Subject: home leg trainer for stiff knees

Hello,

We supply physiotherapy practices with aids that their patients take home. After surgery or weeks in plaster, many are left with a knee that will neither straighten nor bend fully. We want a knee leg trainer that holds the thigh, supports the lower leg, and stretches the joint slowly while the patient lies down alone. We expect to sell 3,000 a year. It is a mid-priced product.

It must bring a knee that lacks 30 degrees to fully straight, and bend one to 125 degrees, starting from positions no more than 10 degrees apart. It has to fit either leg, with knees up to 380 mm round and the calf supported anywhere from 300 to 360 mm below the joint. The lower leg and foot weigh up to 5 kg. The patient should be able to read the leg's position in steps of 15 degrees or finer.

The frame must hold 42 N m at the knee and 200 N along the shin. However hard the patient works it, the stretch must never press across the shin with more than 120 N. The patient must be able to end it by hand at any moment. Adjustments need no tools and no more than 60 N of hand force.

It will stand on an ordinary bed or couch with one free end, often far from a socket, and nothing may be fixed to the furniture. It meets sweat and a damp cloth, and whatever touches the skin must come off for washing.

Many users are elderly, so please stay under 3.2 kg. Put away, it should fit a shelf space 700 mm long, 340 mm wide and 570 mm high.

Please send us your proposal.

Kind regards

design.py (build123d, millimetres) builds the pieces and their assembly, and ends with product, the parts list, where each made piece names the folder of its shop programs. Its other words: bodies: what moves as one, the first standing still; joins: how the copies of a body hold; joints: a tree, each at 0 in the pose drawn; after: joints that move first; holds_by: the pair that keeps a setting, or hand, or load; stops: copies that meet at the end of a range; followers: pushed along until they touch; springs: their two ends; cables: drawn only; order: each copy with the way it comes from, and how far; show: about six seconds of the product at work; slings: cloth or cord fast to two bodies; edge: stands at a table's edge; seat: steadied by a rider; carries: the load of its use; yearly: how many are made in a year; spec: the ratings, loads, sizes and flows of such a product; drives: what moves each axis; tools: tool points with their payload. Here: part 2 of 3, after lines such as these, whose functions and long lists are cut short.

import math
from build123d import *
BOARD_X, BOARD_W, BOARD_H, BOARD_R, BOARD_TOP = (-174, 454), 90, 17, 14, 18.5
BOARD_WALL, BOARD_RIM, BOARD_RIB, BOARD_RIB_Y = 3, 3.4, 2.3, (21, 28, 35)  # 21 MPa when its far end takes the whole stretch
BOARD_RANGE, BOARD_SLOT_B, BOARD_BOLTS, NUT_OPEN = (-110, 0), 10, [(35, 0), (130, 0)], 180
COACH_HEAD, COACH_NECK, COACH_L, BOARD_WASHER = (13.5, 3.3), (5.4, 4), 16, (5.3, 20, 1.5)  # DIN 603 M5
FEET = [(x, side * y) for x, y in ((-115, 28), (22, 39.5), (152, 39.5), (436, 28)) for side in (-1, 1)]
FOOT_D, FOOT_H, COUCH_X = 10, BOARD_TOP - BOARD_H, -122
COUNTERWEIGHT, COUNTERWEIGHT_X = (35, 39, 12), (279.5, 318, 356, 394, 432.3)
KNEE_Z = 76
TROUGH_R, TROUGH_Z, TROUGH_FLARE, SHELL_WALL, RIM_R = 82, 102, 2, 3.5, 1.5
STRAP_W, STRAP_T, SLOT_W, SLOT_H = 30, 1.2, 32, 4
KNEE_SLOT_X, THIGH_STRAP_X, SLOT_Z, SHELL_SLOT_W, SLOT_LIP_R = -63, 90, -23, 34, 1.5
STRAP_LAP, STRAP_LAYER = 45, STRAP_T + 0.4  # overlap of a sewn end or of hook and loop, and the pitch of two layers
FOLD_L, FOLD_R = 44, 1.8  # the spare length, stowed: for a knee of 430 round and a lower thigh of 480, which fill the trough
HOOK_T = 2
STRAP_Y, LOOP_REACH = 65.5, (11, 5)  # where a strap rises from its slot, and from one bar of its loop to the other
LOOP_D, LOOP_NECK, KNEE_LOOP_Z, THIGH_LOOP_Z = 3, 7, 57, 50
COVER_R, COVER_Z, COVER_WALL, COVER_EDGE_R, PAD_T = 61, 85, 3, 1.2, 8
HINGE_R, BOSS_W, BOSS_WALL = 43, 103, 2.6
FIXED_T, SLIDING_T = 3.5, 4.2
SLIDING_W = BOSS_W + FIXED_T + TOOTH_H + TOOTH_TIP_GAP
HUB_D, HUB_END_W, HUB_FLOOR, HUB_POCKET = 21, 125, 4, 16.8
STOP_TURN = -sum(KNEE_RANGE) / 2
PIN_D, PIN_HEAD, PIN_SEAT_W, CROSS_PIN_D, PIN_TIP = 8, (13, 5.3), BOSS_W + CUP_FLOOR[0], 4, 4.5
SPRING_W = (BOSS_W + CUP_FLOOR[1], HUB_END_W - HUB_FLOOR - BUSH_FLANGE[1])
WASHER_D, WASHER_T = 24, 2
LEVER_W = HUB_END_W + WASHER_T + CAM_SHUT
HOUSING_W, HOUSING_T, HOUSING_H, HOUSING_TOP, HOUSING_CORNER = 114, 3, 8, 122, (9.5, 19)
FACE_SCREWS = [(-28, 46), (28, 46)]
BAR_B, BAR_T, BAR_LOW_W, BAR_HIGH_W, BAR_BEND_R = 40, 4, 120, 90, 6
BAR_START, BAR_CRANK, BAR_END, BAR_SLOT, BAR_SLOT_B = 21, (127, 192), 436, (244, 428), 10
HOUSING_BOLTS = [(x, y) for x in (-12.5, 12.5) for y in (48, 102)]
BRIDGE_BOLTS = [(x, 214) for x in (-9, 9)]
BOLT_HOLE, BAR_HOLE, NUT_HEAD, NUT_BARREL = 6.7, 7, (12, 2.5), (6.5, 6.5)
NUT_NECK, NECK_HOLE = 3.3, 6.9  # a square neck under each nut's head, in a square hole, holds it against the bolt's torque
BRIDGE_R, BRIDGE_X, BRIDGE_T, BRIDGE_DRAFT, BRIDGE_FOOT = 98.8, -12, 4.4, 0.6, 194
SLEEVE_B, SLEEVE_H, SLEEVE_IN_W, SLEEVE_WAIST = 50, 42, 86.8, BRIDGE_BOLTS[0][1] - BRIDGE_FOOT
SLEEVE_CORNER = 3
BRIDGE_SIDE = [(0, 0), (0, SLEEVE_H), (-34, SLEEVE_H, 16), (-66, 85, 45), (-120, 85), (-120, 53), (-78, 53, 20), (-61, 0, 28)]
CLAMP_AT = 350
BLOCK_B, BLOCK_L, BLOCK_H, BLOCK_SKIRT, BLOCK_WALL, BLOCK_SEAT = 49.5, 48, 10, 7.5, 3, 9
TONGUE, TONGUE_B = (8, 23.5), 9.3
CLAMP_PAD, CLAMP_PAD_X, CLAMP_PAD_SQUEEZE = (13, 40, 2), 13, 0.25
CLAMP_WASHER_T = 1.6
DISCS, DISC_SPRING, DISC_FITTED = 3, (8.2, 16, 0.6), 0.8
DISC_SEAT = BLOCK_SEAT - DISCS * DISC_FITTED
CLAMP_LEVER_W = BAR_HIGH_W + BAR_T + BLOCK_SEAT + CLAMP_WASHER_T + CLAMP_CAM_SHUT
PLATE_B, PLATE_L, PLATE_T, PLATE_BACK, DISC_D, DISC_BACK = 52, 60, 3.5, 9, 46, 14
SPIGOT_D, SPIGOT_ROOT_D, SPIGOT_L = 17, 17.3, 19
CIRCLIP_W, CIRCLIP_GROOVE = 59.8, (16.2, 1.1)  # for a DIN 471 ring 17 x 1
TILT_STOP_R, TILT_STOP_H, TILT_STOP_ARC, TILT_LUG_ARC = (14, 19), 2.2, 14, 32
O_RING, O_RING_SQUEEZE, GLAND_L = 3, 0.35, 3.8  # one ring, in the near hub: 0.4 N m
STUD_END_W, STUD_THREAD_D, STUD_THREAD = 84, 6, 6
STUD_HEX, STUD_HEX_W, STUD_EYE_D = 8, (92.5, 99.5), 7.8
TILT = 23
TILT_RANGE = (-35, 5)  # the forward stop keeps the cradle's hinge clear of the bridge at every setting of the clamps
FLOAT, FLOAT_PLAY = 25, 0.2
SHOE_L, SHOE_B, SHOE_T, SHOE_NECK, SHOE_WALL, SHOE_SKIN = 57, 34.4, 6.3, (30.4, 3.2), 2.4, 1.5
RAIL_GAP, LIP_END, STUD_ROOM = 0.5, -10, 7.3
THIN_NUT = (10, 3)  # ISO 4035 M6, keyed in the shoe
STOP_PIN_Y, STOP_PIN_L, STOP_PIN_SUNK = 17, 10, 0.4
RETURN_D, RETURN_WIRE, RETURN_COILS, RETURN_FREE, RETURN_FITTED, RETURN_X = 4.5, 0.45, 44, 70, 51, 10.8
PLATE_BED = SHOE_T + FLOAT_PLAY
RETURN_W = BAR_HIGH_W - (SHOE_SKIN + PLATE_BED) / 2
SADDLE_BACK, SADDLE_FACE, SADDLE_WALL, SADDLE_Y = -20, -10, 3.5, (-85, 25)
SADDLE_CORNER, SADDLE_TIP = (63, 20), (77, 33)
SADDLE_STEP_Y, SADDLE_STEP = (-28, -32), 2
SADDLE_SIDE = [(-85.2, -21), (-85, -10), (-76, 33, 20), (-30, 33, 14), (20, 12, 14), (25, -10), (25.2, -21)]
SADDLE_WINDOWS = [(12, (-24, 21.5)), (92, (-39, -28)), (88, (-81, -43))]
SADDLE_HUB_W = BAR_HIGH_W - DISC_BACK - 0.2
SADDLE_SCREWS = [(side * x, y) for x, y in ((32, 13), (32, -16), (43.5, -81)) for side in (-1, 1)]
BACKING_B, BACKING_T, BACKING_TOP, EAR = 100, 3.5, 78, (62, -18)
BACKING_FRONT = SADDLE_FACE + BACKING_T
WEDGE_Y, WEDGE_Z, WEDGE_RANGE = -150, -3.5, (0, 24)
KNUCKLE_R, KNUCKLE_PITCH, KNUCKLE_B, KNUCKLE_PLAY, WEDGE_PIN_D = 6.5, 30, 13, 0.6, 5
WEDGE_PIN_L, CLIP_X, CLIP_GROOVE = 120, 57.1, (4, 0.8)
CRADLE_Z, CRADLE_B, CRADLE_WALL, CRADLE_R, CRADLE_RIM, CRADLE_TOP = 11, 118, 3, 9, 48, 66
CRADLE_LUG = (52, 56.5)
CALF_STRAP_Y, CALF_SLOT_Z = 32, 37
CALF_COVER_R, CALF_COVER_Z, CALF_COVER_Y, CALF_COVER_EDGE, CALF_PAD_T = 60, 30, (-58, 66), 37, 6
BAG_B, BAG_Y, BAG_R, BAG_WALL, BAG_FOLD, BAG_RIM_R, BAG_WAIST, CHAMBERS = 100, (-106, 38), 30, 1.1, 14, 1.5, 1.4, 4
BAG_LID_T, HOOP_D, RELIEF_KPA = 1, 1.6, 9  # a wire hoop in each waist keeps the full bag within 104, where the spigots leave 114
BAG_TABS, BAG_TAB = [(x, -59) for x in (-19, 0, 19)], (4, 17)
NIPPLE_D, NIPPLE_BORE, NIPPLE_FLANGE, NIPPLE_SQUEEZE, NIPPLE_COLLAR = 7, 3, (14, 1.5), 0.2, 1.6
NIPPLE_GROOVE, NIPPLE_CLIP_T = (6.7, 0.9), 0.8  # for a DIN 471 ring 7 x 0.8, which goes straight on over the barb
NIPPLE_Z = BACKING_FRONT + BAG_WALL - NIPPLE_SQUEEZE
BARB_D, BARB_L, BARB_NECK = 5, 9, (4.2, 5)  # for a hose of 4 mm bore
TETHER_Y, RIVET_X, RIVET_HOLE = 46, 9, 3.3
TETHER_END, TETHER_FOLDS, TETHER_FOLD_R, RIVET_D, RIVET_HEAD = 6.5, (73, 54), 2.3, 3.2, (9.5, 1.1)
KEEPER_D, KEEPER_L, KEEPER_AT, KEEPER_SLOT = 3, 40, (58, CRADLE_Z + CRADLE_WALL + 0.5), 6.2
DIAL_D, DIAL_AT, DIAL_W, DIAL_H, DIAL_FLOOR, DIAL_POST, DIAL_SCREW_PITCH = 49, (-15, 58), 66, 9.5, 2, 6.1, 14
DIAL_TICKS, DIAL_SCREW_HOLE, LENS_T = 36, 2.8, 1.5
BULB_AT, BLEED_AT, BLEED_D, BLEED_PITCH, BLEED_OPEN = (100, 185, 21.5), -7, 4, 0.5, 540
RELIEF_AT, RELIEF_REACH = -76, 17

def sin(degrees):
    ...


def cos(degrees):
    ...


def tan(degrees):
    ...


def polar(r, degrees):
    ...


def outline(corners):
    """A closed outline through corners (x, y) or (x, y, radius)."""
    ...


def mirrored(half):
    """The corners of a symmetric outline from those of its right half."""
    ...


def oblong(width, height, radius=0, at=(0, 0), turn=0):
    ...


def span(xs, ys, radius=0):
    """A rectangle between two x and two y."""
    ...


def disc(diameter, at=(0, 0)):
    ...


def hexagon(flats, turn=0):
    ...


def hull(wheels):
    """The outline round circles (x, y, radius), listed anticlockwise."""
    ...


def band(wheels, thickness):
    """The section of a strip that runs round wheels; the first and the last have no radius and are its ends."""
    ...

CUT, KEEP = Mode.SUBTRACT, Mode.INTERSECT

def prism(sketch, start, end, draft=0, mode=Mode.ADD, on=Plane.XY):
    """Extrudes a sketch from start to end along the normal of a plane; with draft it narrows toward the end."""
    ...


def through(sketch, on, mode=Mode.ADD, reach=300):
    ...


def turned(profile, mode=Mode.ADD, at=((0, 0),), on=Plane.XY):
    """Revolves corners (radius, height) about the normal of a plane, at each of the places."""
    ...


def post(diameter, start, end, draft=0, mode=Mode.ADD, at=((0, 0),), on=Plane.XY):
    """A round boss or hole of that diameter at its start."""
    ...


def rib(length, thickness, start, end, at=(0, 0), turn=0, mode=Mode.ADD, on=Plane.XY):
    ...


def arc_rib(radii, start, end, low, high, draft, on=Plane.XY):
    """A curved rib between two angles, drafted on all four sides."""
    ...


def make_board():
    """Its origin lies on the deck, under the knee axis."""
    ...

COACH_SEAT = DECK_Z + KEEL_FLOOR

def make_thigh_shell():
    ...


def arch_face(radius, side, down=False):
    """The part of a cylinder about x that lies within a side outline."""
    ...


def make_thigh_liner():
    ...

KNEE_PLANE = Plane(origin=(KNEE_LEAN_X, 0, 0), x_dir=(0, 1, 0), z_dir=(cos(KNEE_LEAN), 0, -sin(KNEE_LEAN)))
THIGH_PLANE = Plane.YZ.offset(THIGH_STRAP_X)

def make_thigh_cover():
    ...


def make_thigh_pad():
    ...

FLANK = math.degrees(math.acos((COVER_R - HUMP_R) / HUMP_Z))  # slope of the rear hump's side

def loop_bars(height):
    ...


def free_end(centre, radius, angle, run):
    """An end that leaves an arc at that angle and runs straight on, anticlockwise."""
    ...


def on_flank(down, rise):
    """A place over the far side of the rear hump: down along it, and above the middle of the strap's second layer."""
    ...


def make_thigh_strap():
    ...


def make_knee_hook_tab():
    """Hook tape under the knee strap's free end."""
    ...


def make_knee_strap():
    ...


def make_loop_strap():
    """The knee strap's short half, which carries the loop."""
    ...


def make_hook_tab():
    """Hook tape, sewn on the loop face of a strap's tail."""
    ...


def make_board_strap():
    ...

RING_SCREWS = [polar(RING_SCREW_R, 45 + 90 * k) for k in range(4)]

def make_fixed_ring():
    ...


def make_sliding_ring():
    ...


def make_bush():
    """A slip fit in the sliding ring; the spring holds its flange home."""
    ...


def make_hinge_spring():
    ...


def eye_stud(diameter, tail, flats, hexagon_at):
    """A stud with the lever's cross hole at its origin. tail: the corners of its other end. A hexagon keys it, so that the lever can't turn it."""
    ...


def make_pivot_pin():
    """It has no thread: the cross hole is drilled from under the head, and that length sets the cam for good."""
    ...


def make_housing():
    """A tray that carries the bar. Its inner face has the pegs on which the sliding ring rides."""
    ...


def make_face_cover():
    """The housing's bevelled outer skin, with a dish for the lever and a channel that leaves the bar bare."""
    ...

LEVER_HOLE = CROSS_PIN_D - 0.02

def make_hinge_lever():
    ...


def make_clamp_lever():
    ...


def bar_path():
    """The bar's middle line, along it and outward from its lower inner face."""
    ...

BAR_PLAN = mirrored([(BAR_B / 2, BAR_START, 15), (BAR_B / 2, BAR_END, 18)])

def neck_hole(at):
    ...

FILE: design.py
def make_side_bar():
    with BuildPart() as bar:
        through(band(bar_path(), BAR_T), Plane.YZ)
        through(outline(BAR_PLAN), Plane.XY, KEEP)
        through(span((-BAR_SLOT_B / 2, BAR_SLOT_B / 2), BAR_SLOT, BAR_SLOT_B), Plane.XY, CUT)
        post(BAR_HOLE, -50, 50, 0, CUT, BRIDGE_BOLTS)
        for place in HOUSING_BOLTS:
            through(neck_hole(place), Plane.XY, CUT)
    return bar.part


def bridge_plan(radius):
    return hull([(BRIDGE_X, 0, radius), (200, 0, radius)])


BRIDGE_SEAT_W = BRIDGE_R - 1
BRIDGE_LEAN = tan(BRIDGE_DRAFT)


def sleeve(side, height, end=SLEEVE_B / 2):
    """It leans with the hoop, for draft."""
    plan = outline([(-SLEEVE_B / 2, side * SLEEVE_IN_W), (end, side * SLEEVE_IN_W), (end, side * (BRIDGE_R + 0.3), 2.5), (-SLEEVE_B / 2, side * (BRIDGE_R + 0.3), 2.5)])
    return Solid.extrude(plan.face(), Vector(-BRIDGE_LEAN, -side * BRIDGE_LEAN, 1) * height)


def bridge_necks(side):
    """The square holes in a sleeve's outer wall."""
    with BuildPart() as necks:
        for x, y in BRIDGE_BOLTS:
            prism(neck_hole((x, y - BRIDGE_FOOT)), side * BRIDGE_R, side * (BAR_HIGH_W + BAR_T / 2), BRIDGE_DRAFT, on=Plane.XZ)
    return necks.part


def make_bridge():
    """A half hoop over the shin; each leg ends in a sleeve that slides down its bar. Its origin lies between the sleeves' lower ends."""
    with BuildPart() as bridge:
        prism(bridge_plan(BRIDGE_R), 0, 90, BRIDGE_DRAFT)
        prism(bridge_plan(BRIDGE_R - BRIDGE_T), 0, 90, BRIDGE_DRAFT, CUT)
        through(outline(BRIDGE_SIDE), Plane.XZ, KEEP)
        add([sleeve(side, SLEEVE_H) for side in (-1, 1)])
        through(outline([(-150, 0), (SLEEVE_B / 2, 0, SLEEVE_CORNER), (SLEEVE_B / 2 + 0.5, 100), (-150, 100)]), Plane.XZ, KEEP)
        for side in (-1, 1):
            for mouth in (0, SLEEVE_H):  # the pocket is closest to the bar where the bolts squeeze it
                flare = 2 * abs(mouth - SLEEVE_WAIST) * tan(0.5)
                prism(oblong(BAR_B + 0.8 + flare, BAR_T + 0.35 + flare, 0, (0, side * (BAR_HIGH_W + BAR_T / 2))), mouth, SLEEVE_WAIST, 0.5, CUT)
            prism(span((-21.5, 21), (7, 36), 1), side * (BRIDGE_R + 1), side * BRIDGE_SEAT_W, 5, CUT, Plane.XZ)
            add(bridge_necks(side), mode=CUT)
        post(BOLT_HOLE, -110, 110, 0, CUT, [(x, y - BRIDGE_FOOT) for x, y in BRIDGE_BOLTS], Plane.XZ)
    return bridge.part


def make_clamp_block():
    """Its origin lies on the bar's outer face."""
    under, inner = BLOCK_H - BLOCK_WALL, BAR_B / 2 + 0.4
    with BuildPart() as block:
        prism(oblong(BLOCK_B, BLOCK_L + 0.6, 3), -BLOCK_SKIRT, BLOCK_H, 1)
        fillet(block.faces().sort_by(Axis.Z)[-1].edges(), 2)
        prism(oblong(2 * inner + 0.3, 70), -BLOCK_SKIRT, 0.5, 1, CUT)
        prism(oblong(2 * inner, BLOCK_L - 2 * BLOCK_WALL), 0.5, under, 1, CUT)
        ribs = CLAMP_PAD[2] - CLAMP_PAD_SQUEEZE
        for side in (-1, 1):  # ribs that press the pads, and tongues that run in the slot
            for x in (CLAMP_PAD_X - 4.6, CLAMP_PAD_X - 0.2, CLAMP_PAD_X + 4.2):
                rib(BLOCK_L - 4, 2.2, under, ribs, (side * x, 0), 90)
            ends = [side * y for y in TONGUE]
            rib(2 * inner + 1, 2.4, under, ribs, (0, side * 5.5))
            prism(span((-TONGUE_B / 2, TONGUE_B / 2), ends, TONGUE_B), under, 0.5 - BAR_T, 0.5)
            prism(oblong(TONGUE_B - 4.8, TONGUE[1] - TONGUE[0] - 4.8, 5, (0, sum(ends) / 2)), 0.5 - BAR_T, under, 0.5, CUT)
        prism(oblong(28, 28, 5), BLOCK_H, BLOCK_SEAT, 20, CUT)
        post(DISC_SPRING[1] + 5, under, DISC_SEAT - BLOCK_WALL, 1)  # a cup for the disc springs, and a boss that keys the stud
        post(STUD_HEX + 4.6, DISC_SEAT - BLOCK_WALL, 0.5, 1)
        post(DISC_SPRING[1] + 0.6, BLOCK_SEAT, DISC_SEAT, 1, CUT)
        prism(hexagon(STUD_HEX + 0.35, 90), 0.5, DISC_SEAT, 0.6, CUT)
    return block.part


def make_clamp_pad():
    with BuildPart() as pad:
        prism(oblong(*CLAMP_PAD[:2], 1), 0, CLAMP_PAD[2])
    return pad.part


def make_clamp_shoe():
    """A T-rail that the stud draws against the bar's inner face, where its origin lies. It holds the clamp's nut, the return springs and the stop pin."""
    (neck, wing), groove, seat, r = SHOE_NECK, RETURN_D + 0.6, RETURN_FITTED / 2 + 0.05, LEVER_HOLE / 2
    half, end, nut = RETURN_X - groove / 2 - SHOE_WALL, SHOE_L / 2 - SHOE_WALL, THIN_NUT[0] / 2 + 1.8
    with BuildPart() as shoe:
        prism(oblong(SHOE_B, SHOE_L, 2), -wing, -SHOE_T, 1)
        prism(oblong(neck, SHOE_L, 2), -wing, 0, 1)
        chamfer(shoe.faces().sort_by(Axis.Z)[-1].edges(), 0.5)
        for ys in ((-end, -nut), (nut, STOP_PIN_Y - SHOE_WALL / 2), (STOP_PIN_Y + SHOE_WALL / 2, end)):
            with BuildPart(mode=CUT) as pocket:
                prism(span((-half, half), ys, 1.3), -SHOE_T, -SHOE_WALL, 1)
                fillet(pocket.faces().sort_by(Axis.Z)[-1].edges(), 1)
        post(CROSS_PIN_D + 2 * SHOE_WALL, -SHOE_SKIN, -SHOE_T, 1, at=[(0, STOP_PIN_Y)])
        for x in (-RETURN_X, RETURN_X):  # a groove for each spring, open toward the knee
            with BuildPart(mode=CUT) as channel:
                prism(span((x - groove / 2, x + groove / 2), (-SHOE_L, seat)), -SHOE_T, -SHOE_SKIN, 0.6)
                fillet(channel.faces().sort_by(Axis.Z)[-1].edges().filter_by(Axis.Y), SHOE_WALL / 2)
        prism(hexagon(THIN_NUT[0] + 0.3), -SHOE_T, -SHOE_WALL, 1, CUT)
        post(STUD_THREAD_D + 0.4, 0, -SHOE_WALL, 0, CUT)
        turned([(0, 0), (r + 0.4, 0), (r, -0.4), (r, -SHOE_T), (0, -SHOE_T)], CUT, [(0, STOP_PIN_Y)])
    return shoe.part


def make_return_spring():
    with BuildPart() as spring:
        Cylinder(RETURN_D / 2, RETURN_FITTED, align=(Align.CENTER, Align.CENTER, Align.MIN))
        Hole(RETURN_D / 2 - RETURN_WIRE)
    return spring.part


def lip_room():
    """The way of the shoe's wings under the slide plate's lips."""
    with BuildPart() as room:
        for side in (-1, 1):
            section = span((side * SHOE_NECK[0] / 2, side * (SHOE_B / 2 + FLOAT_PLAY + 0.1)), (-PLATE_BED, FLOAT_PLAY - SHOE_NECK[1]))
            prism(section, -LIP_END, PLATE_L, -0.5, on=Plane.XZ)
    return room.part


def make_slide_plate():
    """Its origin lies on the bar's inner face. It floats on the clamp's shoe. The spigot is the saddle's pivot; its circlip lets the saddle tie the bars together."""
    flange, floor, end = PLATE_T - PLATE_BACK, 3 - DISC_BACK, -DISC_BACK - SPIGOT_L
    swing, groove = (TILT_RANGE[1] - TILT_RANGE[0] + TILT_LUG_ARC) / 2, CIRCLIP_W - BAR_HIGH_W
    inner, track = SHOE_B / 2 + FLOAT_PLAY, CROSS_PIN_D / 2 + FLOAT_PLAY
    with BuildPart() as plate:
        prism(oblong(PLATE_B, PLATE_L, 8), flange, -PLATE_BACK, 2)
        post(DISC_D, -PLATE_BACK, -DISC_BACK, 3)
        post(DISC_D - 6, flange, floor, 2, CUT)
        prism(oblong(2 * inner, PLATE_L + 2), flange, -PLATE_BED, 0, CUT)  # a bed for the shoe, with a relief for the stud's tip
        prism(span((-3.6, 3.6), (-FLOAT - 3.6, 0), 3.6), -PLATE_BED, -STUD_ROOM, 1, CUT)
        with BuildPart(mode=Mode.PRIVATE) as ribs:
            for side in (-1, 1):
                prism(span((side * inner, side * BAR_B / 2), (-SHOE_L / 2, SHOE_L / 2)), floor, -RAIL_GAP, 0.6)  # a rail beside the shoe, and its lip over the wing
                prism(span((side * (SHOE_NECK[0] / 2 + FLOAT_PLAY), side * BAR_B / 2), (-SHOE_L / 2, LIP_END)), floor, -RAIL_GAP, 0.6)
                rib(DISC_D - 6, 2.4, floor, -PLATE_BED, (side * RETURN_X, 0), 90)  # the spring lies on this rib and bears on the lug
                prism(span((side * RETURN_X - 2, side * RETURN_X + 2), (-SHOE_L / 2, -RETURN_FITTED / 2)), -PLATE_BED, -SHOE_SKIN - 0.7, 0.6)
            prism(span((-track - 2.2, track + 2.2), (STOP_PIN_Y - FLOAT - track - 2.2, DISC_D / 2 - 2), 2), floor, -STUD_ROOM, 0.6)
            turned([(DISC_D / 2 - 2, floor), (50, floor), (50, -PLATE_BACK + 1), (DISC_D / 2 - 2, -PLATE_BACK + 1)], CUT)
        add(ribs.part)
        add(lip_room(), mode=CUT)
        ends = STOP_PIN_Y - FLOAT - CROSS_PIN_D / 2, STOP_PIN_Y + CROSS_PIN_D / 2
        prism(span((-track, track), ends, track), floor, -STUD_ROOM, -0.5, CUT)  # the stop pin meets this track's ends
        r, root, lip = SPIGOT_D / 2, CIRCLIP_GROOVE[0] / 2, groove - CIRCLIP_GROOVE[1]
        turned([(0, -DISC_BACK), (SPIGOT_ROOT_D / 2, -DISC_BACK), (r, groove), (root, groove), (root, lip), (r, lip), (r, end + 0.6), (r - 0.6, end), (0, end)])
        post(SPIGOT_D - 6, end, -DISC_BACK, 0.55, CUT)
        for start in (270 + swing, 270 - swing - TILT_STOP_ARC):  # stops of the tilt
            arc_rib(TILT_STOP_R, start, start + TILT_STOP_ARC, -DISC_BACK, -DISC_BACK - TILT_STOP_H, 1)
    return plate.part


def make_clamp_stud():
    """Its hexagon drives it into the shoe's nut, which sets the clamp; the block then goes over the hexagon and locks the setting."""
    (shoulder, neck), end, r = (w - CLAMP_LEVER_W for w in STUD_HEX_W), STUD_END_W - CLAMP_LEVER_W, STUD_THREAD_D / 2
    return eye_stud(STUD_EYE_D, [(STUD_EYE_D / 2, neck), (r, neck), (r, end + 0.6), (r - 0.6, end)], STUD_HEX, (shoulder, neck))


# ---------------------------------------------------------------- saddle, backing plate and cradle


def saddle_section(depth, step):
    """The saddle from its end, that far under its outside: a flat back and two flaring cheeks, which a step sets in."""
    (x, radius), (tip, reach) = SADDLE_CORNER, SADDLE_TIP
    lean = (tip - x) / (reach - SADDLE_BACK)
    x -= depth * (math.hypot(1, lean) - lean) + step
    return outline(mirrored([(x, SADDLE_BACK + depth, radius - depth), (x + lean * (60 - depth), SADDLE_BACK + 60)]))


def saddle_skin(depth):
    """All that lies that far under the outside. Below the hubs a bevelled step crosses each cheek, and runs out toward the lower end."""
    levels = [(SADDLE_Y[1] + 30, 0), (SADDLE_STEP_Y[0], 0), (SADDLE_STEP_Y[1], SADDLE_STEP), (SADDLE_Y[0] - 30, 0)]
    return Solid.make_loft([Plane.XZ.offset(-y) * saddle_section(depth, step).wire() for y, step in levels], ruled=True)


LUG_TURN = 180 - TILT - sum(TILT_RANGE) / 2
LUG_CORE = polar(15.2, LUG_TURN)


def saddle_hub():
    """The hub on one cheek, with the lug that the slide plate stops."""
    with BuildPart() as hub:
        post(SPIGOT_D + 10.4, 58, SADDLE_HUB_W, 1, on=Plane.YZ)
        half = TILT_LUG_ARC / 2 + 0.4
        arc_rib((12.6, TILT_STOP_R[1] + 0.6), LUG_TURN - half, LUG_TURN + half, 62, SADDLE_HUB_W - 0.1, 0.6, Plane.YZ)
    return hub.part


def saddle_bore(side):
    """Radius and depth of the bore in a hub. The near one (-1) has a gland that squeezes the friction ring on the spigot."""
    gland, bearing = SPIGOT_ROOT_D / 2 + O_RING - O_RING_SQUEEZE, SPIGOT_ROOT_D / 2 + 0.1
    mouth = [(gland + 0.4, 0), (gland, 0.7), (gland - 0.03, GLAND_L), (bearing, GLAND_L)] if side < 0 else [(bearing + 0.7, 0), (bearing + 0.03, 0.7)]
    return [(0, 0), *mouth, (bearing - 0.15, 20), (0, 20)]


def make_saddle():
    with BuildPart() as saddle:
        add(saddle_skin(0))
        add([saddle_hub(), saddle_hub().mirror(Plane.YZ)])
        with BuildPart(mode=Mode.PRIVATE) as room:
            prism(span((-90, 90), (-100, 40)), SADDLE_FACE, 50)
            low, high = SADDLE_Y[0] + 3, SADDLE_Y[1] - 3
            for side in (-1, 1):  # hollows between the ribs
                prism(outline([(side * x, *rest) for x, *rest in ((8.6, high), (8.6, -25), (48.6, -25, 1.5), (48.6, low), (80, low), (80, high))]), SADDLE_FACE, SADDLE_BACK, 1)
                for y in (-10.2, 10.2):  # ribs on which the circlip bears
                    rib(12, 2.6, SADDLE_BACK, 7, (side * (CIRCLIP_W + 6), y), mode=CUT)
            add(saddle_skin(SADDLE_WALL), mode=KEEP)
        add(room.part, mode=CUT)
        through(outline(SADDLE_SIDE), Plane.YZ, KEEP)
        for width, ys in SADDLE_WINDOWS:
            prism(span((-width / 2, width / 2), ys, 1), SADDLE_BACK, SADDLE_FACE, 1.5, CUT)
        post(7, SADDLE_FACE, SADDLE_BACK + SADDLE_WALL / 2, -1, at=SADDLE_SCREWS[:4])
        post(7, SADDLE_FACE, SADDLE_BACK, 1, at=SADDLE_SCREWS[4:])
        post(2.45, SADDLE_FACE, SADDLE_BACK + 2.6, 0.5, CUT, SADDLE_SCREWS)
        for side in (-1, 1):
            turned([(r, side * (SADDLE_HUB_W - depth)) for r, depth in saddle_bore(side)], CUT, on=Plane.YZ)
            post(4.2, side * SADDLE_HUB_W, side * 67.4, 1, CUT, [LUG_CORE], Plane.YZ)
    return saddle.part


BACKING_KNUCKLES = [KNUCKLE_PITCH * k for k in (-1.5, -0.5, 0.5, 1.5)]
CRADLE_KNUCKLES = [KNUCKLE_PITCH * k for k in (-1, 0, 1)]
BACKING_FOOT = WEDGE_Y + KNUCKLE_R + 2.5
BACKING_SIDE = [(BACKING_FOOT, SADDLE_FACE), (SADDLE_Y[0] - 8, EAR[1] + 2), (SADDLE_Y[0] - 1, SADDLE_FACE), (SADDLE_Y[1] + 1, SADDLE_FACE),
                (SADDLE_Y[1] + 3, EAR[1]), (BACKING_TOP - 2, EAR[1]), (BACKING_TOP, SADDLE_FACE)]
RIVETS = [(-RIVET_X, TETHER_Y), (RIVET_X, TETHER_Y)]

def make_backing_plate():
    """The air bag's abutment. Its rims turn back above and below the saddle, and its foot carries four knuckles."""
    half, (ear, back) = BACKING_B / 2, EAR
    with BuildPart() as plate:
        through(outline(mirrored([(half, BACKING_FRONT, 4), (half + 2.2, SADDLE_FACE + 1.2), (half + 2.3, SADDLE_FACE), (ear - 1.6, back), (ear - 1.6, back - 1),
                                  (ear - 5.4, back - 1), (half - 2.4, SADDLE_FACE)])), Plane.XZ)
        through(outline([*BACKING_SIDE, (BACKING_TOP, 0), (BACKING_FOOT, 0)]), Plane.YZ, KEEP)
        prism(outline(mirrored([(45, BACKING_FOOT + 0.5), (45, BACKING_FOOT + 6), (18, BACKING_FOOT + 14, 60)])), SADDLE_FACE, SADDLE_FACE - 0.8, 10)
        for x in BACKING_KNUCKLES:
            with BuildPart(mode=Mode.PRIVATE) as knuckle:
                prism(oblong(KNUCKLE_B, 40, 0, (x, WEDGE_Y)), SADDLE_FACE, 5, 0.6)
                through(hull([(WEDGE_Y, WEDGE_Z, KNUCKLE_R), (BACKING_FOOT + 1.5, SADDLE_FACE - 0.01, 0), (BACKING_FOOT + 0.5, BACKING_FRONT, 0)]), Plane.YZ, KEEP)
            add(knuckle.part)
            prism(oblong(4, 5.5, 0, (x, WEDGE_Y + 6)), SADDLE_FACE - 1, SADDLE_FACE + 2.5, 2, CUT)
        for x in (-36, 36):  # the cradle rests on these when the bag is empty
            rib(12, 2.6, BACKING_FRONT, CRADLE_Z, (x, CRADLE_TOP - 12), 90)
        for place in BAG_TABS:
            prism(oblong(*BAG_TAB, 4, place), BACKING_FRONT, SADDLE_FACE, 1, CUT)
        for place in ((-27, -72), (0, -72), (27, -72), (0, -47)):
            prism(oblong(3.5, 2.5, 0, place), SADDLE_FACE, BACKING_FRONT, 1, CUT)
        post(NIPPLE_D + 0.3, SADDLE_FACE, BACKING_FRONT, 0.6, CUT)
        post(RIVET_HOLE, SADDLE_FACE, BACKING_FRONT, 0.6, CUT, RIVETS)
        turned([(0, BACKING_FRONT), (2.9, BACKING_FRONT), (1.6, BACKING_FRONT - 1.4), (1.6, SADDLE_FACE), (0, SADDLE_FACE)], CUT, SADDLE_SCREWS)
        post(WEDGE_PIN_D + 0.2, -70, 70, 0, CUT, [(WEDGE_Y, WEDGE_Z)], Plane.YZ)
    return plate.part


def cradle_section(depth):
    half = CRADLE_B / 2 - depth
    return outline(mirrored([(half + depth * tan(1), CRADLE_Z + depth, CRADLE_R - depth), (half + 70 * tan(1), CRADLE_Z + 70)]))


DIAL_SCREWS = [(DIAL_AT[0] + side * DIAL_SCREW_PITCH / 2, DIAL_AT[1]) for side in (-1, 1)]
CRADLE_SLOTS = [(SLOT_W, SLOT_H, 0.5, (CALF_STRAP_Y, CALF_SLOT_Z)), (5, 9, 5, (-98, 16)), (WEDGE_PIN_D + 0.2, 12, 5.2, (WEDGE_Y, WEDGE_Z + 3.4))]


def make_cradle():
    """A trough for the lower leg, with a tongue down to its hinge and an ear for the dial."""
    foot, floor = WEDGE_Y - KNUCKLE_R - 1, CRADLE_Z + CRADLE_WALL
    side = [(foot, 0), (foot, floor), (foot + 1, 21), (-108, 21, 4), (-104, 41, 5), (-90, 41, 1), (-87, CRADLE_RIM, 4),
            (CALF_STRAP_Y + 20, CRADLE_RIM, 4), (CALF_STRAP_Y + 24, 27, 2), (CRADLE_TOP - 1, 26, 5), (CRADLE_TOP, floor), (CRADLE_TOP, 0)]
    lug = hull([(WEDGE_Y, WEDGE_Z, KNUCKLE_R), (WEDGE_Y + KNUCKLE_R + 0.5, floor + 3, 0), (WEDGE_Y - KNUCKLE_R - 0.5, floor + 3, 0)])
    wide = KNUCKLE_PITCH - KNUCKLE_B - KNUCKLE_PLAY
    with BuildPart() as cradle:
        through(outline(side), Plane.YZ)
        prism(hull([(DIAL_AT[0] - 17, CRADLE_RIM - 4, 0), (DIAL_AT[0] + 17, CRADLE_RIM - 4, 0), (*DIAL_AT, 13)]), -80, 0, on=Plane.YZ)
        through(cradle_section(0), Plane.XZ, KEEP)
        with BuildPart() as knuckles:
            for x in CRADLE_KNUCKLES:
                prism(oblong(wide, 30, 0, (x, WEDGE_Y)), floor, -12, 0.6)
            for way in (-1, 1):
                prism(span((way * (CRADLE_LUG[0] - 0.3), way * (CRADLE_LUG[1] + 0.3)), (WEDGE_Y - 15, WEDGE_Y + 15)), floor + 2, -12, 0.6)
            through(lug, Plane.YZ, KEEP)
        for way in (-1, 1):  # a raised eye on each wall
            prism(outline([(-103, 8, 3), (-88, 8, 3), (-88, 38), (-96, 38), (-96, 25), (-103, 25)]), way * (CRADLE_B / 2 - 2), way * (CRADLE_B / 2 + 1.6), on=Plane.YZ)
        through(cradle_section(CRADLE_WALL), Plane.XZ, CUT)
        for x in CRADLE_KNUCKLES:
            prism(oblong(wide - 6, 7.6, 1, (x, WEDGE_Y)), floor, WEDGE_Z + 5.5, 1, CUT)
        prism(oblong(SLOT_W, KEEPER_SLOT, 1, (0, KEEPER_AT[0])), floor, CRADLE_Z, 1, CUT)  # the tether's eye comes through this slot, and its keeper pin lies in a groove
        post(KEEPER_D + 0.06, -KEEPER_L / 2 - 0.3, KEEPER_L / 2 + 0.3, 0, CUT, [KEEPER_AT], Plane.YZ)
        for slot in CRADLE_SLOTS:
            prism(oblong(*slot), CRADLE_LUG[0] - 1, 70, 0, CUT, Plane.YZ)
            prism(oblong(*slot), 1 - CRADLE_LUG[0], -70, 0, CUT, Plane.YZ)
        post(WEDGE_PIN_D + 0.2, -50, 50, 0, CUT, [(WEDGE_Y, WEDGE_Z)], Plane.YZ)
        post(DIAL_SCREW_HOLE, -70, -50, 0, CUT, DIAL_SCREWS, Plane.YZ)
    return cradle.part


def make_cradle_pin():
    r, groove, half = WEDGE_PIN_D / 2, CLIP_GROOVE[0] / 2, WEDGE_PIN_L / 2
    end = [(r, CLIP_X), (groove, CLIP_X), (groove, CLIP_X + CLIP_GROOVE[1]), (r, CLIP_X + CLIP_GROOVE[1]), (r, half - 0.4), (r - 0.4, half), (0, half)]
    with BuildPart() as pin:
        turned([*((x, -z) for x, z in reversed(end)), *end])
    return pin.part


BAG_TOP = CRADLE_Z - BAG_LID_T
BAG_PITCH = (BAG_TOP - BACKING_FRONT + BAG_WAIST) / CHAMBERS


def bag_plan(less):
    return span((less - BAG_B / 2, BAG_B / 2 - less), (BAG_Y[0] + less, BAG_Y[1] - less), BAG_R - less)


def bag_body(depth):
    """Flat chambers joined at their waists. The folds are long enough to open by rolling, without stretching."""
    with BuildPart() as chamber:
        prism(bag_plan(depth), depth, BAG_PITCH - BAG_WAIST - depth)
        fillet(chamber.edges().filter_by(Plane.XY), BAG_RIM_R - depth)
    with BuildPart() as body:
        add([Pos(0, 0, BACKING_FRONT + k * BAG_PITCH) * chamber.part for k in range(CHAMBERS)])
        prism(bag_plan(BAG_FOLD + depth), BACKING_FRONT + depth, BAG_TOP - depth)
        fillet([edge for face in body.faces() for waist in face.inner_wires() for edge in waist.edges()], BAG_WAIST / 2 - 0.1 + depth)
    return body.part


def bag_skin():
    with BuildPart() as skin:
        add(bag_body(0))
        for place in BAG_TABS:  # they locate the bag in the backing plate's slots
            prism(oblong(BAG_TAB[0] - 0.2, BAG_TAB[1] - 0.2, 4, place), BACKING_FRONT, BACKING_FRONT - 2, 3)
    return skin.part


def bag_room():
    with BuildPart() as room:
        add(bag_body(BAG_WALL))
        prism(bag_plan(BAG_FOLD + BAG_WALL), BAG_TOP - BAG_WALL, BAG_TOP)
        post(NIPPLE_D - 0.2, BACKING_FRONT, BACKING_FRONT + BAG_WALL)
    return room.part


def make_air_bag():
    """A rubber bellows; the lid shuts the mouth through which its core was drawn."""
    with BuildPart() as bag:
        add(bag_skin())
        add(bag_room(), mode=CUT)
    return bag.part


def make_bag_lid():
    with BuildPart() as lid:
        prism(bag_plan(BAG_FOLD - 9), BAG_TOP, CRADLE_Z)
    return lid.part


HOOP_INSET = BAG_FOLD - HOOP_D / 2


def make_bag_hoop():
    """Hard-drawn wire, butt-welded in the middle of a short side and dressed smooth."""
    path = bag_plan(HOOP_INSET).wire()
    with BuildPart() as hoop:
        with BuildSketch(Plane(path @ 0, z_dir=path % 0)):
            Circle(HOOP_D / 2)
        sweep(path=path)
    return hoop.part


GROOVE_AT = NIPPLE_Z - SADDLE_FACE + NIPPLE_CLIP_T - NIPPLE_GROOVE[1]
BARB_AT = GROOVE_AT + NIPPLE_GROOVE[1] + NIPPLE_COLLAR


def make_nipple():
    """A bulkhead fitting: its flange lies inside the bag and presses the rubber on the backing plate, and a clip behind the plate holds it."""
    bore, flange, shank, root, neck, barb = (d / 2 for d in (NIPPLE_BORE, NIPPLE_FLANGE[0], NIPPLE_D, NIPPLE_GROOVE[0], BARB_NECK[0], BARB_D))
    lip, ridge, tip = GROOVE_AT + NIPPLE_GROOVE[1], BARB_AT + BARB_NECK[1], BARB_AT + BARB_L
    with BuildPart() as nipple:
        turned([(bore, -NIPPLE_FLANGE[1]), (flange, -NIPPLE_FLANGE[1]), (flange, 0), (shank, 0), (shank, GROOVE_AT), (root, GROOVE_AT), (root, lip), (shank, lip),
                (shank, BARB_AT - 0.4), (shank - 0.4, BARB_AT), (neck, BARB_AT), (neck, ridge), (barb, ridge), (barb - 0.5, tip), (bore, tip)])
    return nipple.part


def tether_path():
    """From its rivets, folded three times clear of them, then through the cradle's floor and round the keeper pin in a bar-tacked eye. It is taut at the end of the bag's stroke."""
    low, r, (top, bottom), (y, z), eye = BACKING_FRONT + STRAP_T / 2, TETHER_FOLD_R, TETHER_FOLDS, KEEPER_AT, (KEEPER_D + STRAP_T) / 2
    lap = low + 6 * r + STRAP_LAYER
    return [(TETHER_Y - TETHER_END, low, 0), (top, low + r, r), (bottom, low + 3 * r, -r), (top, low + 5 * r, r),
            (y - eye + r, low + 7 * r, -r), (y, z, -eye), (y + eye + FOLD_R, lap + FOLD_R, FOLD_R), (top, lap, 0)]


def make_tether():
    with BuildPart() as tether:
        through(band(tether_path(), STRAP_T), Plane.YZ, reach=STRAP_W / 2)
        post(RIVET_HOLE, BACKING_FRONT, BACKING_FRONT + STRAP_T, 0, CUT, RIVETS)
    return tether.part


CRADLE_PAD_Y = (-98, 52)


def cradle_pad_path():
    x, z, r = CRADLE_B / 2 - CRADLE_WALL - CALF_PAD_T / 2, CRADLE_Z + CRADLE_WALL + CALF_PAD_T / 2, 12
    return [(-x, z + r + 6, 0), (r - x, z + r, r), (x - r, z + r, r), (x, z + r + 6, 0)]


def make_cradle_pad():
    with BuildPart() as pad:
        prism(band(cradle_pad_path(), CALF_PAD_T), -CRADLE_PAD_Y[1], -CRADLE_PAD_Y[0], on=Plane.XZ)
    return pad.part


def calf_cover_side(less):
    (low, high), edge = CALF_COVER_Y, CALF_COVER_EDGE - less
    return outline([(low + less, edge, 12), (high - less, edge, 12), (high - less - 1, 72), (low + less + 1, 72)])


def make_calf_cover():
    """About the axis of its arch, which is x."""
    with BuildPart() as cover:
        for side in (-1, 1):  # a guide rib on each side of the strap
            rib(90, 2.6, 42, 66, (CALF_STRAP_Y + side * (STRAP_W / 2 + 2), 0), 90)
        through(disc(2 * CALF_COVER_R - 12, (0, 8)), Plane.YZ, KEEP)
        through(disc(2 * CALF_COVER_R), Plane.YZ, reach=100)
        through(disc(2 * (CALF_COVER_R - COVER_WALL)), Plane.YZ, CUT)
        through(calf_cover_side(0), Plane.XZ, KEEP)
    return cover.part


def calf_pad_face():
    return arch_face(CALF_COVER_R - COVER_WALL, calf_cover_side(2))


def make_calf_pad():
    with BuildPart() as pad:
        thicken(calf_pad_face(), -CALF_PAD_T)
    return pad.part


CALF_TAIL_R, CALF_TAIL_END = CALF_COVER_R + STRAP_T + 0.4 + HOOK_T, 142
CALF_LAP_HOOK_T = 0.5  # low moulded hook tape, which fits between the lap and the strap
CALF_LAP_END, CALF_LAP_MIDDLE, CALF_LAP_RISE = 98, 120, 1.9  # angles round the calf cover, and how far the lap lifts the strap
CALF_AXIS, CALF_OVER_LAP = (0, CALF_COVER_Z), (CALF_LAP_RISE * cos(CALF_LAP_MIDDLE), CALF_COVER_Z + CALF_LAP_RISE * sin(CALF_LAP_MIDDLE))


def calf_strap_path():
    """The fixed end goes out through the near slot and round the cradle's rim, and closes with hook tape where it lies under the strap.
    The strap runs on over the cover, out through the far slot, and back over the cover, with a tail that lets out 80."""
    x, over, tail = CRADLE_B / 2 - 1, CALF_COVER_R + STRAP_T / 2, CALF_TAIL_R + STRAP_T / 2
    slot, rim = CALF_SLOT_Z + 2.6, CRADLE_RIM - 0.6
    near, far = Vector(CALF_AXIS) + polar(over - 9.97, 143), Vector(CALF_OVER_LAP) + polar(over - 9.97, 37)
    return [free_end(CALF_AXIS, over, CALF_LAP_END + 2, -2), (*CALF_AXIS, over), (near.X, near.Y, 10), (-x, slot, -2.3), (0.4 - x, rim, -2.8), (*CALF_OVER_LAP, -over),
            (far.X, far.Y, -10), (x, slot, 2.3), (x - 0.4, rim, 4.5), (*CALF_OVER_LAP, tail), free_end(CALF_OVER_LAP, tail, CALF_TAIL_END - 2, 2)]


def make_calf_strap():
    with BuildPart() as strap:
        through(band(calf_strap_path(), STRAP_T), Plane.XZ, reach=STRAP_W / 2)
    return strap.part


def calf_tab_path():
    r = CALF_TAIL_R - HOOK_T / 2
    return [free_end(CALF_OVER_LAP, r, CALF_TAIL_END - 2 - math.degrees((STRAP_LAP - 3) / r), -1), (*CALF_OVER_LAP, r), free_end(CALF_OVER_LAP, r, CALF_TAIL_END - 2, 2)]


def make_calf_hook_tab():
    """The same hook tape as on the thigh's straps, lying on the calf cover's arch."""
    with BuildPart() as tab:
        through(band(calf_tab_path(), HOOK_T), Plane.XZ, reach=STRAP_W / 2)
    return tab.part


def calf_lap_tab_path():
    r, half = CALF_COVER_R + STRAP_T + CALF_LAP_HOOK_T / 2, 19
    return [free_end(CALF_AXIS, r, CALF_LAP_MIDDLE - half, -1), (*CALF_AXIS, r), free_end(CALF_AXIS, r, CALF_LAP_MIDDLE + half, 1)]


def make_calf_lap_tab():
    """Hook tape on the calf strap's fixed end; it grips the strap above it, and opens for washing."""
    with BuildPart() as tab:
        through(band(calf_lap_tab_path(), CALF_LAP_HOOK_T), Plane.XZ, reach=STRAP_W / 2)
    return tab.part


def make_dial_case():
    r, seat = DIAL_D / 2, DIAL_H - LENS_T
    bosses = [(side * DIAL_SCREW_PITCH / 2, 0) for side in (-1, 1)]
    with BuildPart() as case:
        turned([(0, 0), (r - 0.2, 0, 1), (r, DIAL_H), (r - 1.2, DIAL_H), (r - 1.2, seat), (r - 2.2, seat), (r - 2.4, DIAL_FLOOR), (2.5, DIAL_FLOOR), (2.4, DIAL_FLOOR + 1), (0, DIAL_FLOOR + 1)])
        post(6.6, 0, -DIAL_POST, 1, at=bosses)
        post(5, 0, -2.5, 2)
        post(2.05, -DIAL_POST, 0, 0.5, CUT, bosses)
        post(2.1, DIAL_FLOOR + 1, -1.2, 0.5, CUT)
        for k in range(DIAL_TICKS):
            length, angle = 3 if k % 3 else 5, 360 / DIAL_TICKS * k
            prism(oblong(length, 0.9, 0, polar(r - 3.2 - length / 2, angle), angle), DIAL_FLOOR, DIAL_FLOOR - 0.4, 10, CUT)
    return case.part


def make_pointer():
    """Its blade outweighs its hub, so it hangs plumb."""
    with BuildPart() as pointer:
        prism(outline(mirrored([(2.2, 0), (2.2, -11), (3, -11.5), (3, -13), (2.3, -13.5), (1.2, -20)])), 0, 2, 2)
        post(8.6, 0, 2, 2)
        post(5.6, 2, 4.6, 2)
        post(2.2, 0, 4.6, 0, CUT)
    return pointer.part


LENS_D = DIAL_D - 2.8


def make_lens():
    with BuildPart() as lens:
        post(LENS_D, 0, LENS_T)
    return lens.part


# ---------------------------------------------------------------- bought parts


def solid_of(profile):
    with BuildPart() as part:
        turned(profile)
    return part.part


def ring_part(bore, outside, thick):
    return solid_of([(bore / 2, 0), (outside / 2, 0), (outside / 2, thick), (bore / 2, thick)])


def plastics_screw(d, length, head):
    """A blunt thread-forming screw; head gives the corners from the shank outward and up."""
    top = head[-1][1]
    with BuildPart() as screw:
        turned([(0, -length), (0.38 * d, -length), (d / 2, 0.12 * d - length), *head, (0, top)])
        for turn in (0, 90):
            prism(oblong(0.9 * d, 0.22 * d, 0, turn=turn), top, top - 0.4 * d, 0, CUT)
    return screw.part


def pan_screw(d, length):
    return plastics_screw(d, length, [(d / 2, 0), (0.88 * d, 0), (0.88 * d, 0.4 * d), (0.6 * d, 0.66 * d)])


def sunk_depth(d):
    return 0.4 * d + 0.2


def sunk_screw(d, length):
    return plastics_screw(d, length, [(d / 2, -sunk_depth(d)), (d / 2 + sunk_depth(d) - 0.15, -0.1)])


def button_screw(length):
    with BuildPart() as screw:
        turned([(0, -length), (1.9, -length), (2.5, 0.6 - length), (2.5, 0), (4.75, 0), (4.75, 0.4), (4.3, 1.1), (1.9, 2.75), (0, 2.75)])
        prism(hexagon(3), 2.75, 0.9, 0, CUT)
    return screw.part


def coach_bolt():
    (head, high), (neck, deep) = COACH_HEAD, COACH_NECK
    with BuildPart() as bolt:
        turned([(0, -COACH_L), (1.9, -COACH_L), (2.5, 0.6 - COACH_L), (2.5, 0), (head / 2, 0), (head / 2, 0.6), (head / 4, high, 9), (0, high)])
        prism(oblong(neck, neck, 0.6), 0, -deep)
    return bolt.part


def wing_nut():
    with BuildPart() as nut:
        post(10, 0, 5, 11)
        through(outline(mirrored([(4, 1), (11.5, 6, 3), (11, 10.5, 2), (6.5, 10.5, 2), (3.5, 5)])), Plane.XZ, reach=1)
        post(5, 0, 5, 0, CUT)
    return nut.part


def counterweight():
    """A sawn length of flat bar; its top lies on z = 0."""
    wide, long, high = COUNTERWEIGHT
    with BuildPart() as weight:
        prism(oblong(wide, long), -high, 0)
    return weight.part


def sleeve_nut():
    (head, high), (barrel, length) = NUT_HEAD, NUT_BARREL
    with BuildPart() as nut:
        turned([(0, -length), (barrel / 2 - 0.4, -length), (barrel / 2 - 0.05, 0.4 - length), (barrel / 2 - 0.05, 0), (head / 2, 0), (head / 2, high, 1), (0, high)])
        prism(oblong(barrel, barrel, 0.6), 0, -NUT_NECK)
        post(5, -length, 0.8, 0, CUT)
    return nut.part


def disc_spring():
    """As fitted; its rim lies on z = 0."""
    bore, outside, thick = DISC_SPRING
    return solid_of([(outside / 2, 0), (outside / 2, thick), (bore / 2, DISC_FITTED), (bore / 2, DISC_FITTED - thick)])


def thin_nut(d, flats, high):
    with BuildPart() as nut:
        prism(hexagon(flats), 0, high)
        post(d, 0, high, 0, CUT)
    return nut.part


def dowel(d, length):
    r, edge = d / 2, d / 10
    return solid_of([(0, 0), (r - edge, 0), (r, edge), (r, length - edge), (r - edge, length), (0, length)])


def rivet(grip):
    """As set: the wide head bears on the webbing."""
    r, (head, high) = RIVET_D / 2, RIVET_HEAD
    return solid_of([(0, -grip - 2), (r, -grip - 2), (r + 0.8, -grip - 0.8), (r + 0.8, -grip), (r, -grip), (r, 0), (head / 2, 0), (head / 2, 0.4), (r, high), (0, high)])


def e_clip(groove, outside):
    with BuildPart() as clip:
        turned([(groove / 2, 0), (outside / 2, 0), (outside / 2, 0.7), (groove / 2, 0.7)])
        prism(span((groove / 4, outside), (-0.42 * groove, 0.42 * groove)), 0, 0.7, 0, CUT)
    return clip.part


def circlip(root, thick, width, lug, hole):
    """As it sits in its groove; width is that of its back."""
    x, y = lug / 2 + 0.7, root / 2 + 0.42 * lug
    with BuildPart() as ring:
        prism(disc(root + 1.65 * width, (0, -0.17 * width)), 0, thick)
        post(lug, 0, thick, at=[(-x, y), (x, y)])
        post(hole, 0, thick, 0, CUT, [(-x, y + 0.2), (x, y + 0.2)])
        post(root, 0, thick, 0, CUT)
        prism(span((-0.8, 0.8), (0, root + lug)), 0, thick, 0, CUT)
    return ring.part


def strap_loop():
    width, length = math.hypot(*LOOP_REACH), SLOT_W + LOOP_D + 3
    with BuildPart() as loop:
        path = oblong(length, width, 3).wire()
        with BuildSketch(Plane(path @ 0, z_dir=path % 0)):
            Circle(LOOP_D / 2)
        sweep(path=path)
    return loop.part


def squeeze_bulb():
    """A blood-pressure bulb with a check valve in its tail."""
    return solid_of([(3.85, 0), (7, 0), (7, 10, 4), (21.5, 30, 30), (21.5, 68, 24), (5, 80), (1.5, 80), (1.5, 77), (4.5, 77), (19, 66.5, 21), (19, 31, 27), (3.85, 11)])


def bleed_valve():
    """Check valve and bleed seat in one body on the bulb."""
    bleed = [(0, BLEED_AT)]
    with BuildPart() as valve:
        turned([(1.5, -34), (2, -34), (2.5, -30), (2.1, -30), (2.1, -24), (6, -24), (6, 0), (4, 0), (4, 8), (1.5, 8)])
        post(8, 4, 10, at=bleed, on=Plane.XZ)
        turned([(0, 0), (0.9, 0), (0.9, 3), (BLEED_D / 2, 3), (BLEED_D / 2, 10), (0, 10)], CUT, bleed, Plane.XZ)
        post(1.6, 0, 8, 0, CUT, [(-3.9, BLEED_AT)], Plane.YZ)  # vent
    return valve.part


def relief_valve():
    """A tee in the hose, on the bag's side of the check valve. Its branch holds a sprung poppet under a vented cap, which are not drawn."""
    half = [(2, RELIEF_REACH), (BARB_D / 2, RELIEF_REACH - 4), (2.1, RELIEF_REACH - 4), (2.1, 7), (4.5, 7)]
    with BuildPart() as valve:
        turned([(0, RELIEF_REACH), *half, *((r, -z) for r, z in reversed(half)), (0, -RELIEF_REACH)])
        turned([(0, 0), (4, 0), (4, -7), (6.5, -7), (6.5, -BULB_AT[2], 1), (0, -BULB_AT[2])], on=Plane.XZ)
        post(3, -RELIEF_REACH, RELIEF_REACH, 0, CUT)
        post(3, 0, -9, 0, CUT, on=Plane.XZ)  # up to the poppet's seat
        post(2.5, -8, 8, 0, CUT, [(BULB_AT[2] - 5, 0)], Plane.YZ)  # vents
    return valve.part


def bleed_screw():
    """The valve's moving part: a thumb wheel whose needle shuts the seat."""
    r = BLEED_D / 2
    return solid_of([(0, 2.1), (0.3, 2.1), (1.3, 3.6), (1.3, 5), (r, 5.5), (r, 11), (6.5, 11), (7, 11.5), (7, 14), (6.5, 14.5), (0, 14.5)])


# ---------------------------------------------------------------- places

NEAR = Location(Plane(origin=(0, 0, KNEE_Z), x_dir=(1, 0, 0), z_dir=(0, -1, 0)))
FAR = Rot(Z=180) * NEAR
SIDES = {"near": (NEAR, -1), "far": (FAR, 1)}
TROUGH, ARCH = Pos(0, 0, TROUGH_Z), Pos(0, 0, COVER_Z)
BOARD_NUT_Z = BOARD_TOP - BOARD_WALL - BOARD_WASHER[2]
SLIDE_Z = KNEE_Z + CLAMP_AT
SADDLE = Location(Plane(origin=(0, 0, SLIDE_Z), x_dir=(0, 1, 0), z_dir=(cos(TILT), 0, -sin(TILT))))
DIAL = SADDLE * Location(Plane(origin=(-DIAL_W, *DIAL_AT), x_dir=(0, 1, 0), z_dir=(-1, 0, 0)))
BULB = Location(Plane(origin=BULB_AT, x_dir=(0, -1, 0), z_dir=(1, 0, 0)))
BLEED = BULB * Location(Plane.XZ) * Pos(0, BLEED_AT, 0)
RELIEF = BULB * Pos(0, 0, RELIEF_AT)
FLIP = Rot(X=180)
RETURN_FEET = [(x, CLAMP_AT - RETURN_FITTED / 2) for x in (-RETURN_X, RETURN_X)]
NIPPLE = SADDLE * Pos(0, 0, NIPPLE_Z) * FLIP


def both(w, x=0, y=0):
    """The same place on the near and the far side, w from the middle plane."""
    return [side * Pos(x, y, w) for side in (NEAR, FAR)]


def each(w, places):
    return [side * Pos(x, y, w) for side in (NEAR, FAR) for x, y in places]


def point(place, *xyz):
    return [round(v, 3) for v in (place * Pos(*xyz)).position]


def way(place, *xyz):
    return [round(v, 5) for v in (place * Pos(*xyz)).position - place.position]


if __name__ == "__main__":
    fixed_rings = [place * Rot(Z=turn) for place, turn in zip(both(BOSS_W), (STOP_TURN, -STOP_TURN))]
    clamp_levers = [place * Rot(Z=turn) for place, turn in zip(both(CLAMP_LEVER_W, 0, CLAMP_AT), (-90, 90))]
    loop_lie = Pos(Vector(LOOP_REACH) / 2) * Location(Plane(origin=(0, 0, 0), x_dir=(0, 0, 1), z_dir=(-LOOP_REACH[1], LOOP_REACH[0], 0)))
    loops = [ARCH * Location(plane) * Pos(*loop_bars(height)[0]) * loop_lie for plane, height in ((KNEE_PLANE, KNEE_LOOP_Z), (THIGH_PLANE, THIGH_LOOP_Z))]
    thigh_tail = ARCH * Pos(THIGH_STRAP_X, *on_flank(STRAP_LAP / 2 + 3, 4 * FOLD_R - STRAP_T / 2 - HOOK_T)) * Rot(X=-FLANK)
    calf_cover = SADDLE * Pos(0, 0, CALF_COVER_Z) * Rot(Z=90)
    wedge_pin = SADDLE * Pos(0, WEDGE_Y, WEDGE_Z) * Rot(Y=90)
    sleeve_face = SLEEVE_IN_W - (SLEEVE_WAIST + 2) * BRIDGE_LEAN
    ear_face = CRADLE_B / 2 - CRADLE_WALL + (DIAL_AT[1] - CRADLE_Z - 1) * tan(1)
    foot, loop, fixed_ring, sliding_ring, bush, spring = solid_of([(0, -FOOT_H), (4.2, -FOOT_H), (FOOT_D / 2, 0), (0, 0)]), strap_loop(), make_fixed_ring(), make_sliding_ring(), make_bush(), make_hinge_spring()
    pivot_pin, housing, face_cover, hinge_lever, bar = make_pivot_pin(), make_housing(), make_face_cover(), make_hinge_lever(), make_side_bar()
    block, clamp_pad, slide_plate, stud, clamp_lever = make_clamp_block(), make_clamp_pad(), make_slide_plate(), make_clamp_stud(), make_clamp_lever()
    ring_screw, dial_screw, sunk = sunk_screw(3.5, 25), pan_screw(2.5, 8), sunk_screw(3, 10)
    housing_bolt, bridge_bolt, cap_nut, clamp_nut = button_screw(6), button_screw(10), sleeve_nut(), thin_nut(STUD_THREAD_D, *THIN_NUT)
    wear_washer, clamp_washer, o_ring, clip = ring_part(8.4, WASHER_D, WASHER_T), ring_part(8.4, 16, CLAMP_WASHER_T), Torus((SPIGOT_D + O_RING) / 2, O_RING / 2), e_clip(CLIP_GROOVE[0], 9)
    shoe, return_spring = make_clamp_shoe(), make_return_spring()
    long_pin, short_pin, stop_pin = dowel(CROSS_PIN_D, 28), dowel(CROSS_PIN_D, 16), dowel(CROSS_PIN_D, STOP_PIN_L)  # one end of each is knurled to 4.25, which is not drawn
    spigot_clip, blind_rivet, belleville = circlip(CIRCLIP_GROOVE[0], 1, 2.3, 3.8, 1.7), rivet(BACKING_T + STRAP_T), disc_spring()
    disc_stack = [Pos(0, 0, (k + k % 2) * DISC_FITTED) * Rot(X=180 * (k % 2)) for k in range(DISCS)]
    board_bolt, board_washer, board_nut, weight, hoop = coach_bolt(), ring_part(*BOARD_WASHER), wing_nut(), counterweight(), make_bag_hoop()
    assembly = Compound(children=[
        Pos(0, 0, BOARD_TOP) * make_board(),  # Board-1
        *[Pos(x, y, FOOT_H) * foot for x, y in FEET],  # Foot
        *[Pos(x, 0, BOARD_TOP - BOARD_WALL) * weight for x in COUNTERWEIGHT_X],  # Counterweight
        TROUGH * make_thigh_shell(),  # Thigh shell-1
        *[TROUGH * Pos(x, y, COACH_SEAT) * board_bolt for x, y in BOARD_BOLTS],  # Board bolt
        *[Pos(x, y, BOARD_NUT_Z) * board_washer for x, y in BOARD_BOLTS],  # Board washer
        *[Pos(x, y, BOARD_NUT_Z) * FLIP * board_nut for x, y in BOARD_BOLTS],  # Board nut
        TROUGH * make_thigh_liner(),  # Thigh liner-1
        TROUGH * make_board_strap(),  # Board strap-1
        ARCH * make_knee_strap(),  # Knee strap-1
        ARCH * make_loop_strap(),  # Loop strap-1
        ARCH * make_thigh_strap(),  # Thigh strap-1
        thigh_tail * make_hook_tab(),  # Hook tab-1
        ARCH * make_knee_hook_tab(),  # Knee hook tab-1
        *[place * loop for place in loops],  # Strap loop
        ARCH * make_thigh_cover(),  # Thigh cover-1

        ARCH * make_thigh_pad(),  # Thigh pad-1
        *[place * fixed_ring for place in fixed_rings],  # Fixed ring
        *[place * Pos(x, y, FIXED_T) * ring_screw for place in fixed_rings for x, y in RING_SCREWS],  # Ring screw
        *[place * pivot_pin for place in both(LEVER_W)],  # Pivot pin
        *[place * spring for place in both(SPRING_W[0])],  # Hinge spring
        *[place * sliding_ring for place in both(SLIDING_W)],  # Sliding ring
        *[place * bush for place in both(HUB_END_W)],  # Bush
        *[place * wear_washer for place in both(HUB_END_W)],  # Wear washer
        *[place * hinge_lever for place in both(LEVER_W)],  # Hinge lever
        *[place * Rot(Y=90) * long_pin for place in both(LEVER_W, -14)],  # Hinge lever pin
        *[place * housing for place in both(HOUSING_W)],  # Housing
        *[place * face_cover for place in both(HOUSING_W + HOUSING_H)],  # Face cover
        *[place * FLIP * sunk for place in each(HOUSING_W, FACE_SCREWS)],  # Face screw
        *[place * bar for place in both(BAR_LOW_W)],  # Side bar
        *[place * cap_nut for place in each(BAR_LOW_W + BAR_T, HOUSING_BOLTS) + each(BRIDGE_SEAT_W, BRIDGE_BOLTS)],  # Sleeve nut
        *[place * FLIP * housing_bolt for place in each(HOUSING_W + HOUSING_T, HOUSING_BOLTS)],  # Housing bolt
        Pos(0, 0, KNEE_Z + BRIDGE_FOOT) * make_bridge(),  # Bridge-1
        *[place * FLIP * bridge_bolt for place in each(sleeve_face, BRIDGE_BOLTS)],  # Bridge bolt
        *[place * slide_plate for place in both(BAR_HIGH_W, 0, CLAMP_AT)],  # Slide plate
        *[place * shoe for place in both(BAR_HIGH_W, 0, CLAMP_AT)],  # Clamp shoe
        *[place * FLIP * clamp_nut for place in both(BAR_HIGH_W - SHOE_WALL, 0, CLAMP_AT)],  # Clamp nut
        *[place * Rot(X=-90) * return_spring for place in each(RETURN_W, RETURN_FEET)],  # Return spring
        *[place * FLIP * stop_pin for place in both(BAR_HIGH_W - STOP_PIN_SUNK, 0, CLAMP_AT + STOP_PIN_Y)],  # Stop pin
        NEAR * Pos(0, CLAMP_AT, SADDLE_HUB_W - GLAND_L + O_RING / 2) * o_ring,  # Friction ring-1
        *[place * spigot_clip for place in both(CIRCLIP_W - 1.05, 0, CLAMP_AT)],  # Circlip
        *[place * clamp_pad for place in each(BAR_HIGH_W + BAR_T - CLAMP_PAD_SQUEEZE, [(-CLAMP_PAD_X, CLAMP_AT), (CLAMP_PAD_X, CLAMP_AT)])],  # Clamp pad
        *[place * block for place in both(BAR_HIGH_W + BAR_T, 0, CLAMP_AT)],  # Clamp block
        *[place * layer * belleville for place in both(BAR_HIGH_W + BAR_T + DISC_SEAT, 0, CLAMP_AT) for layer in disc_stack],  # Disc spring
        *[place * clamp_washer for place in both(BAR_HIGH_W + BAR_T + BLOCK_SEAT, 0, CLAMP_AT)],  # Clamp washer
        *[place * stud for place in clamp_levers],  # Clamp stud
        *[place * clamp_lever for place in clamp_levers],  # Clamp lever
        *[place * Pos(-8, 0, 0) * Rot(Y=90) * short_pin for place in clamp_levers],  # Clamp lever pin
        SADDLE * make_saddle(),  # Saddle-1
        SADDLE * make_backing_plate(),  # Backing plate-1
        *[SADDLE * Pos(x, y, BACKING_FRONT) * sunk for x, y in SADDLE_SCREWS],  # Saddle screw
        SADDLE * make_air_bag(),  # Air bag-1
        *[SADDLE * Pos(0, 0, BACKING_FRONT + k * BAG_PITCH - BAG_WAIST / 2) * hoop for k in range(1, CHAMBERS)],  # Bag hoop
        SADDLE * make_bag_lid(),  # Bag lid-1
        NIPPLE * make_nipple(),  # Nipple-1
        NIPPLE * Pos(0, 0, NIPPLE_Z - SADDLE_FACE) * circlip(NIPPLE_GROOVE[0], NIPPLE_CLIP_T, 1.4, 3.1, 1.2),  # Nipple clip-1
        SADDLE * make_tether(),  # Tether-1
        *[SADDLE * Pos(x, y, BACKING_FRONT + STRAP_T) * blind_rivet for x, y in RIVETS],  # Backing rivet
        SADDLE * Pos(-KEEPER_L / 2, *KEEPER_AT) * Rot(Y=90) * dowel(KEEPER_D, KEEPER_L),  # Keeper pin-1
        SADDLE * make_cradle(),  # Cradle-1
        wedge_pin * make_cradle_pin(),  # Cradle pin-1
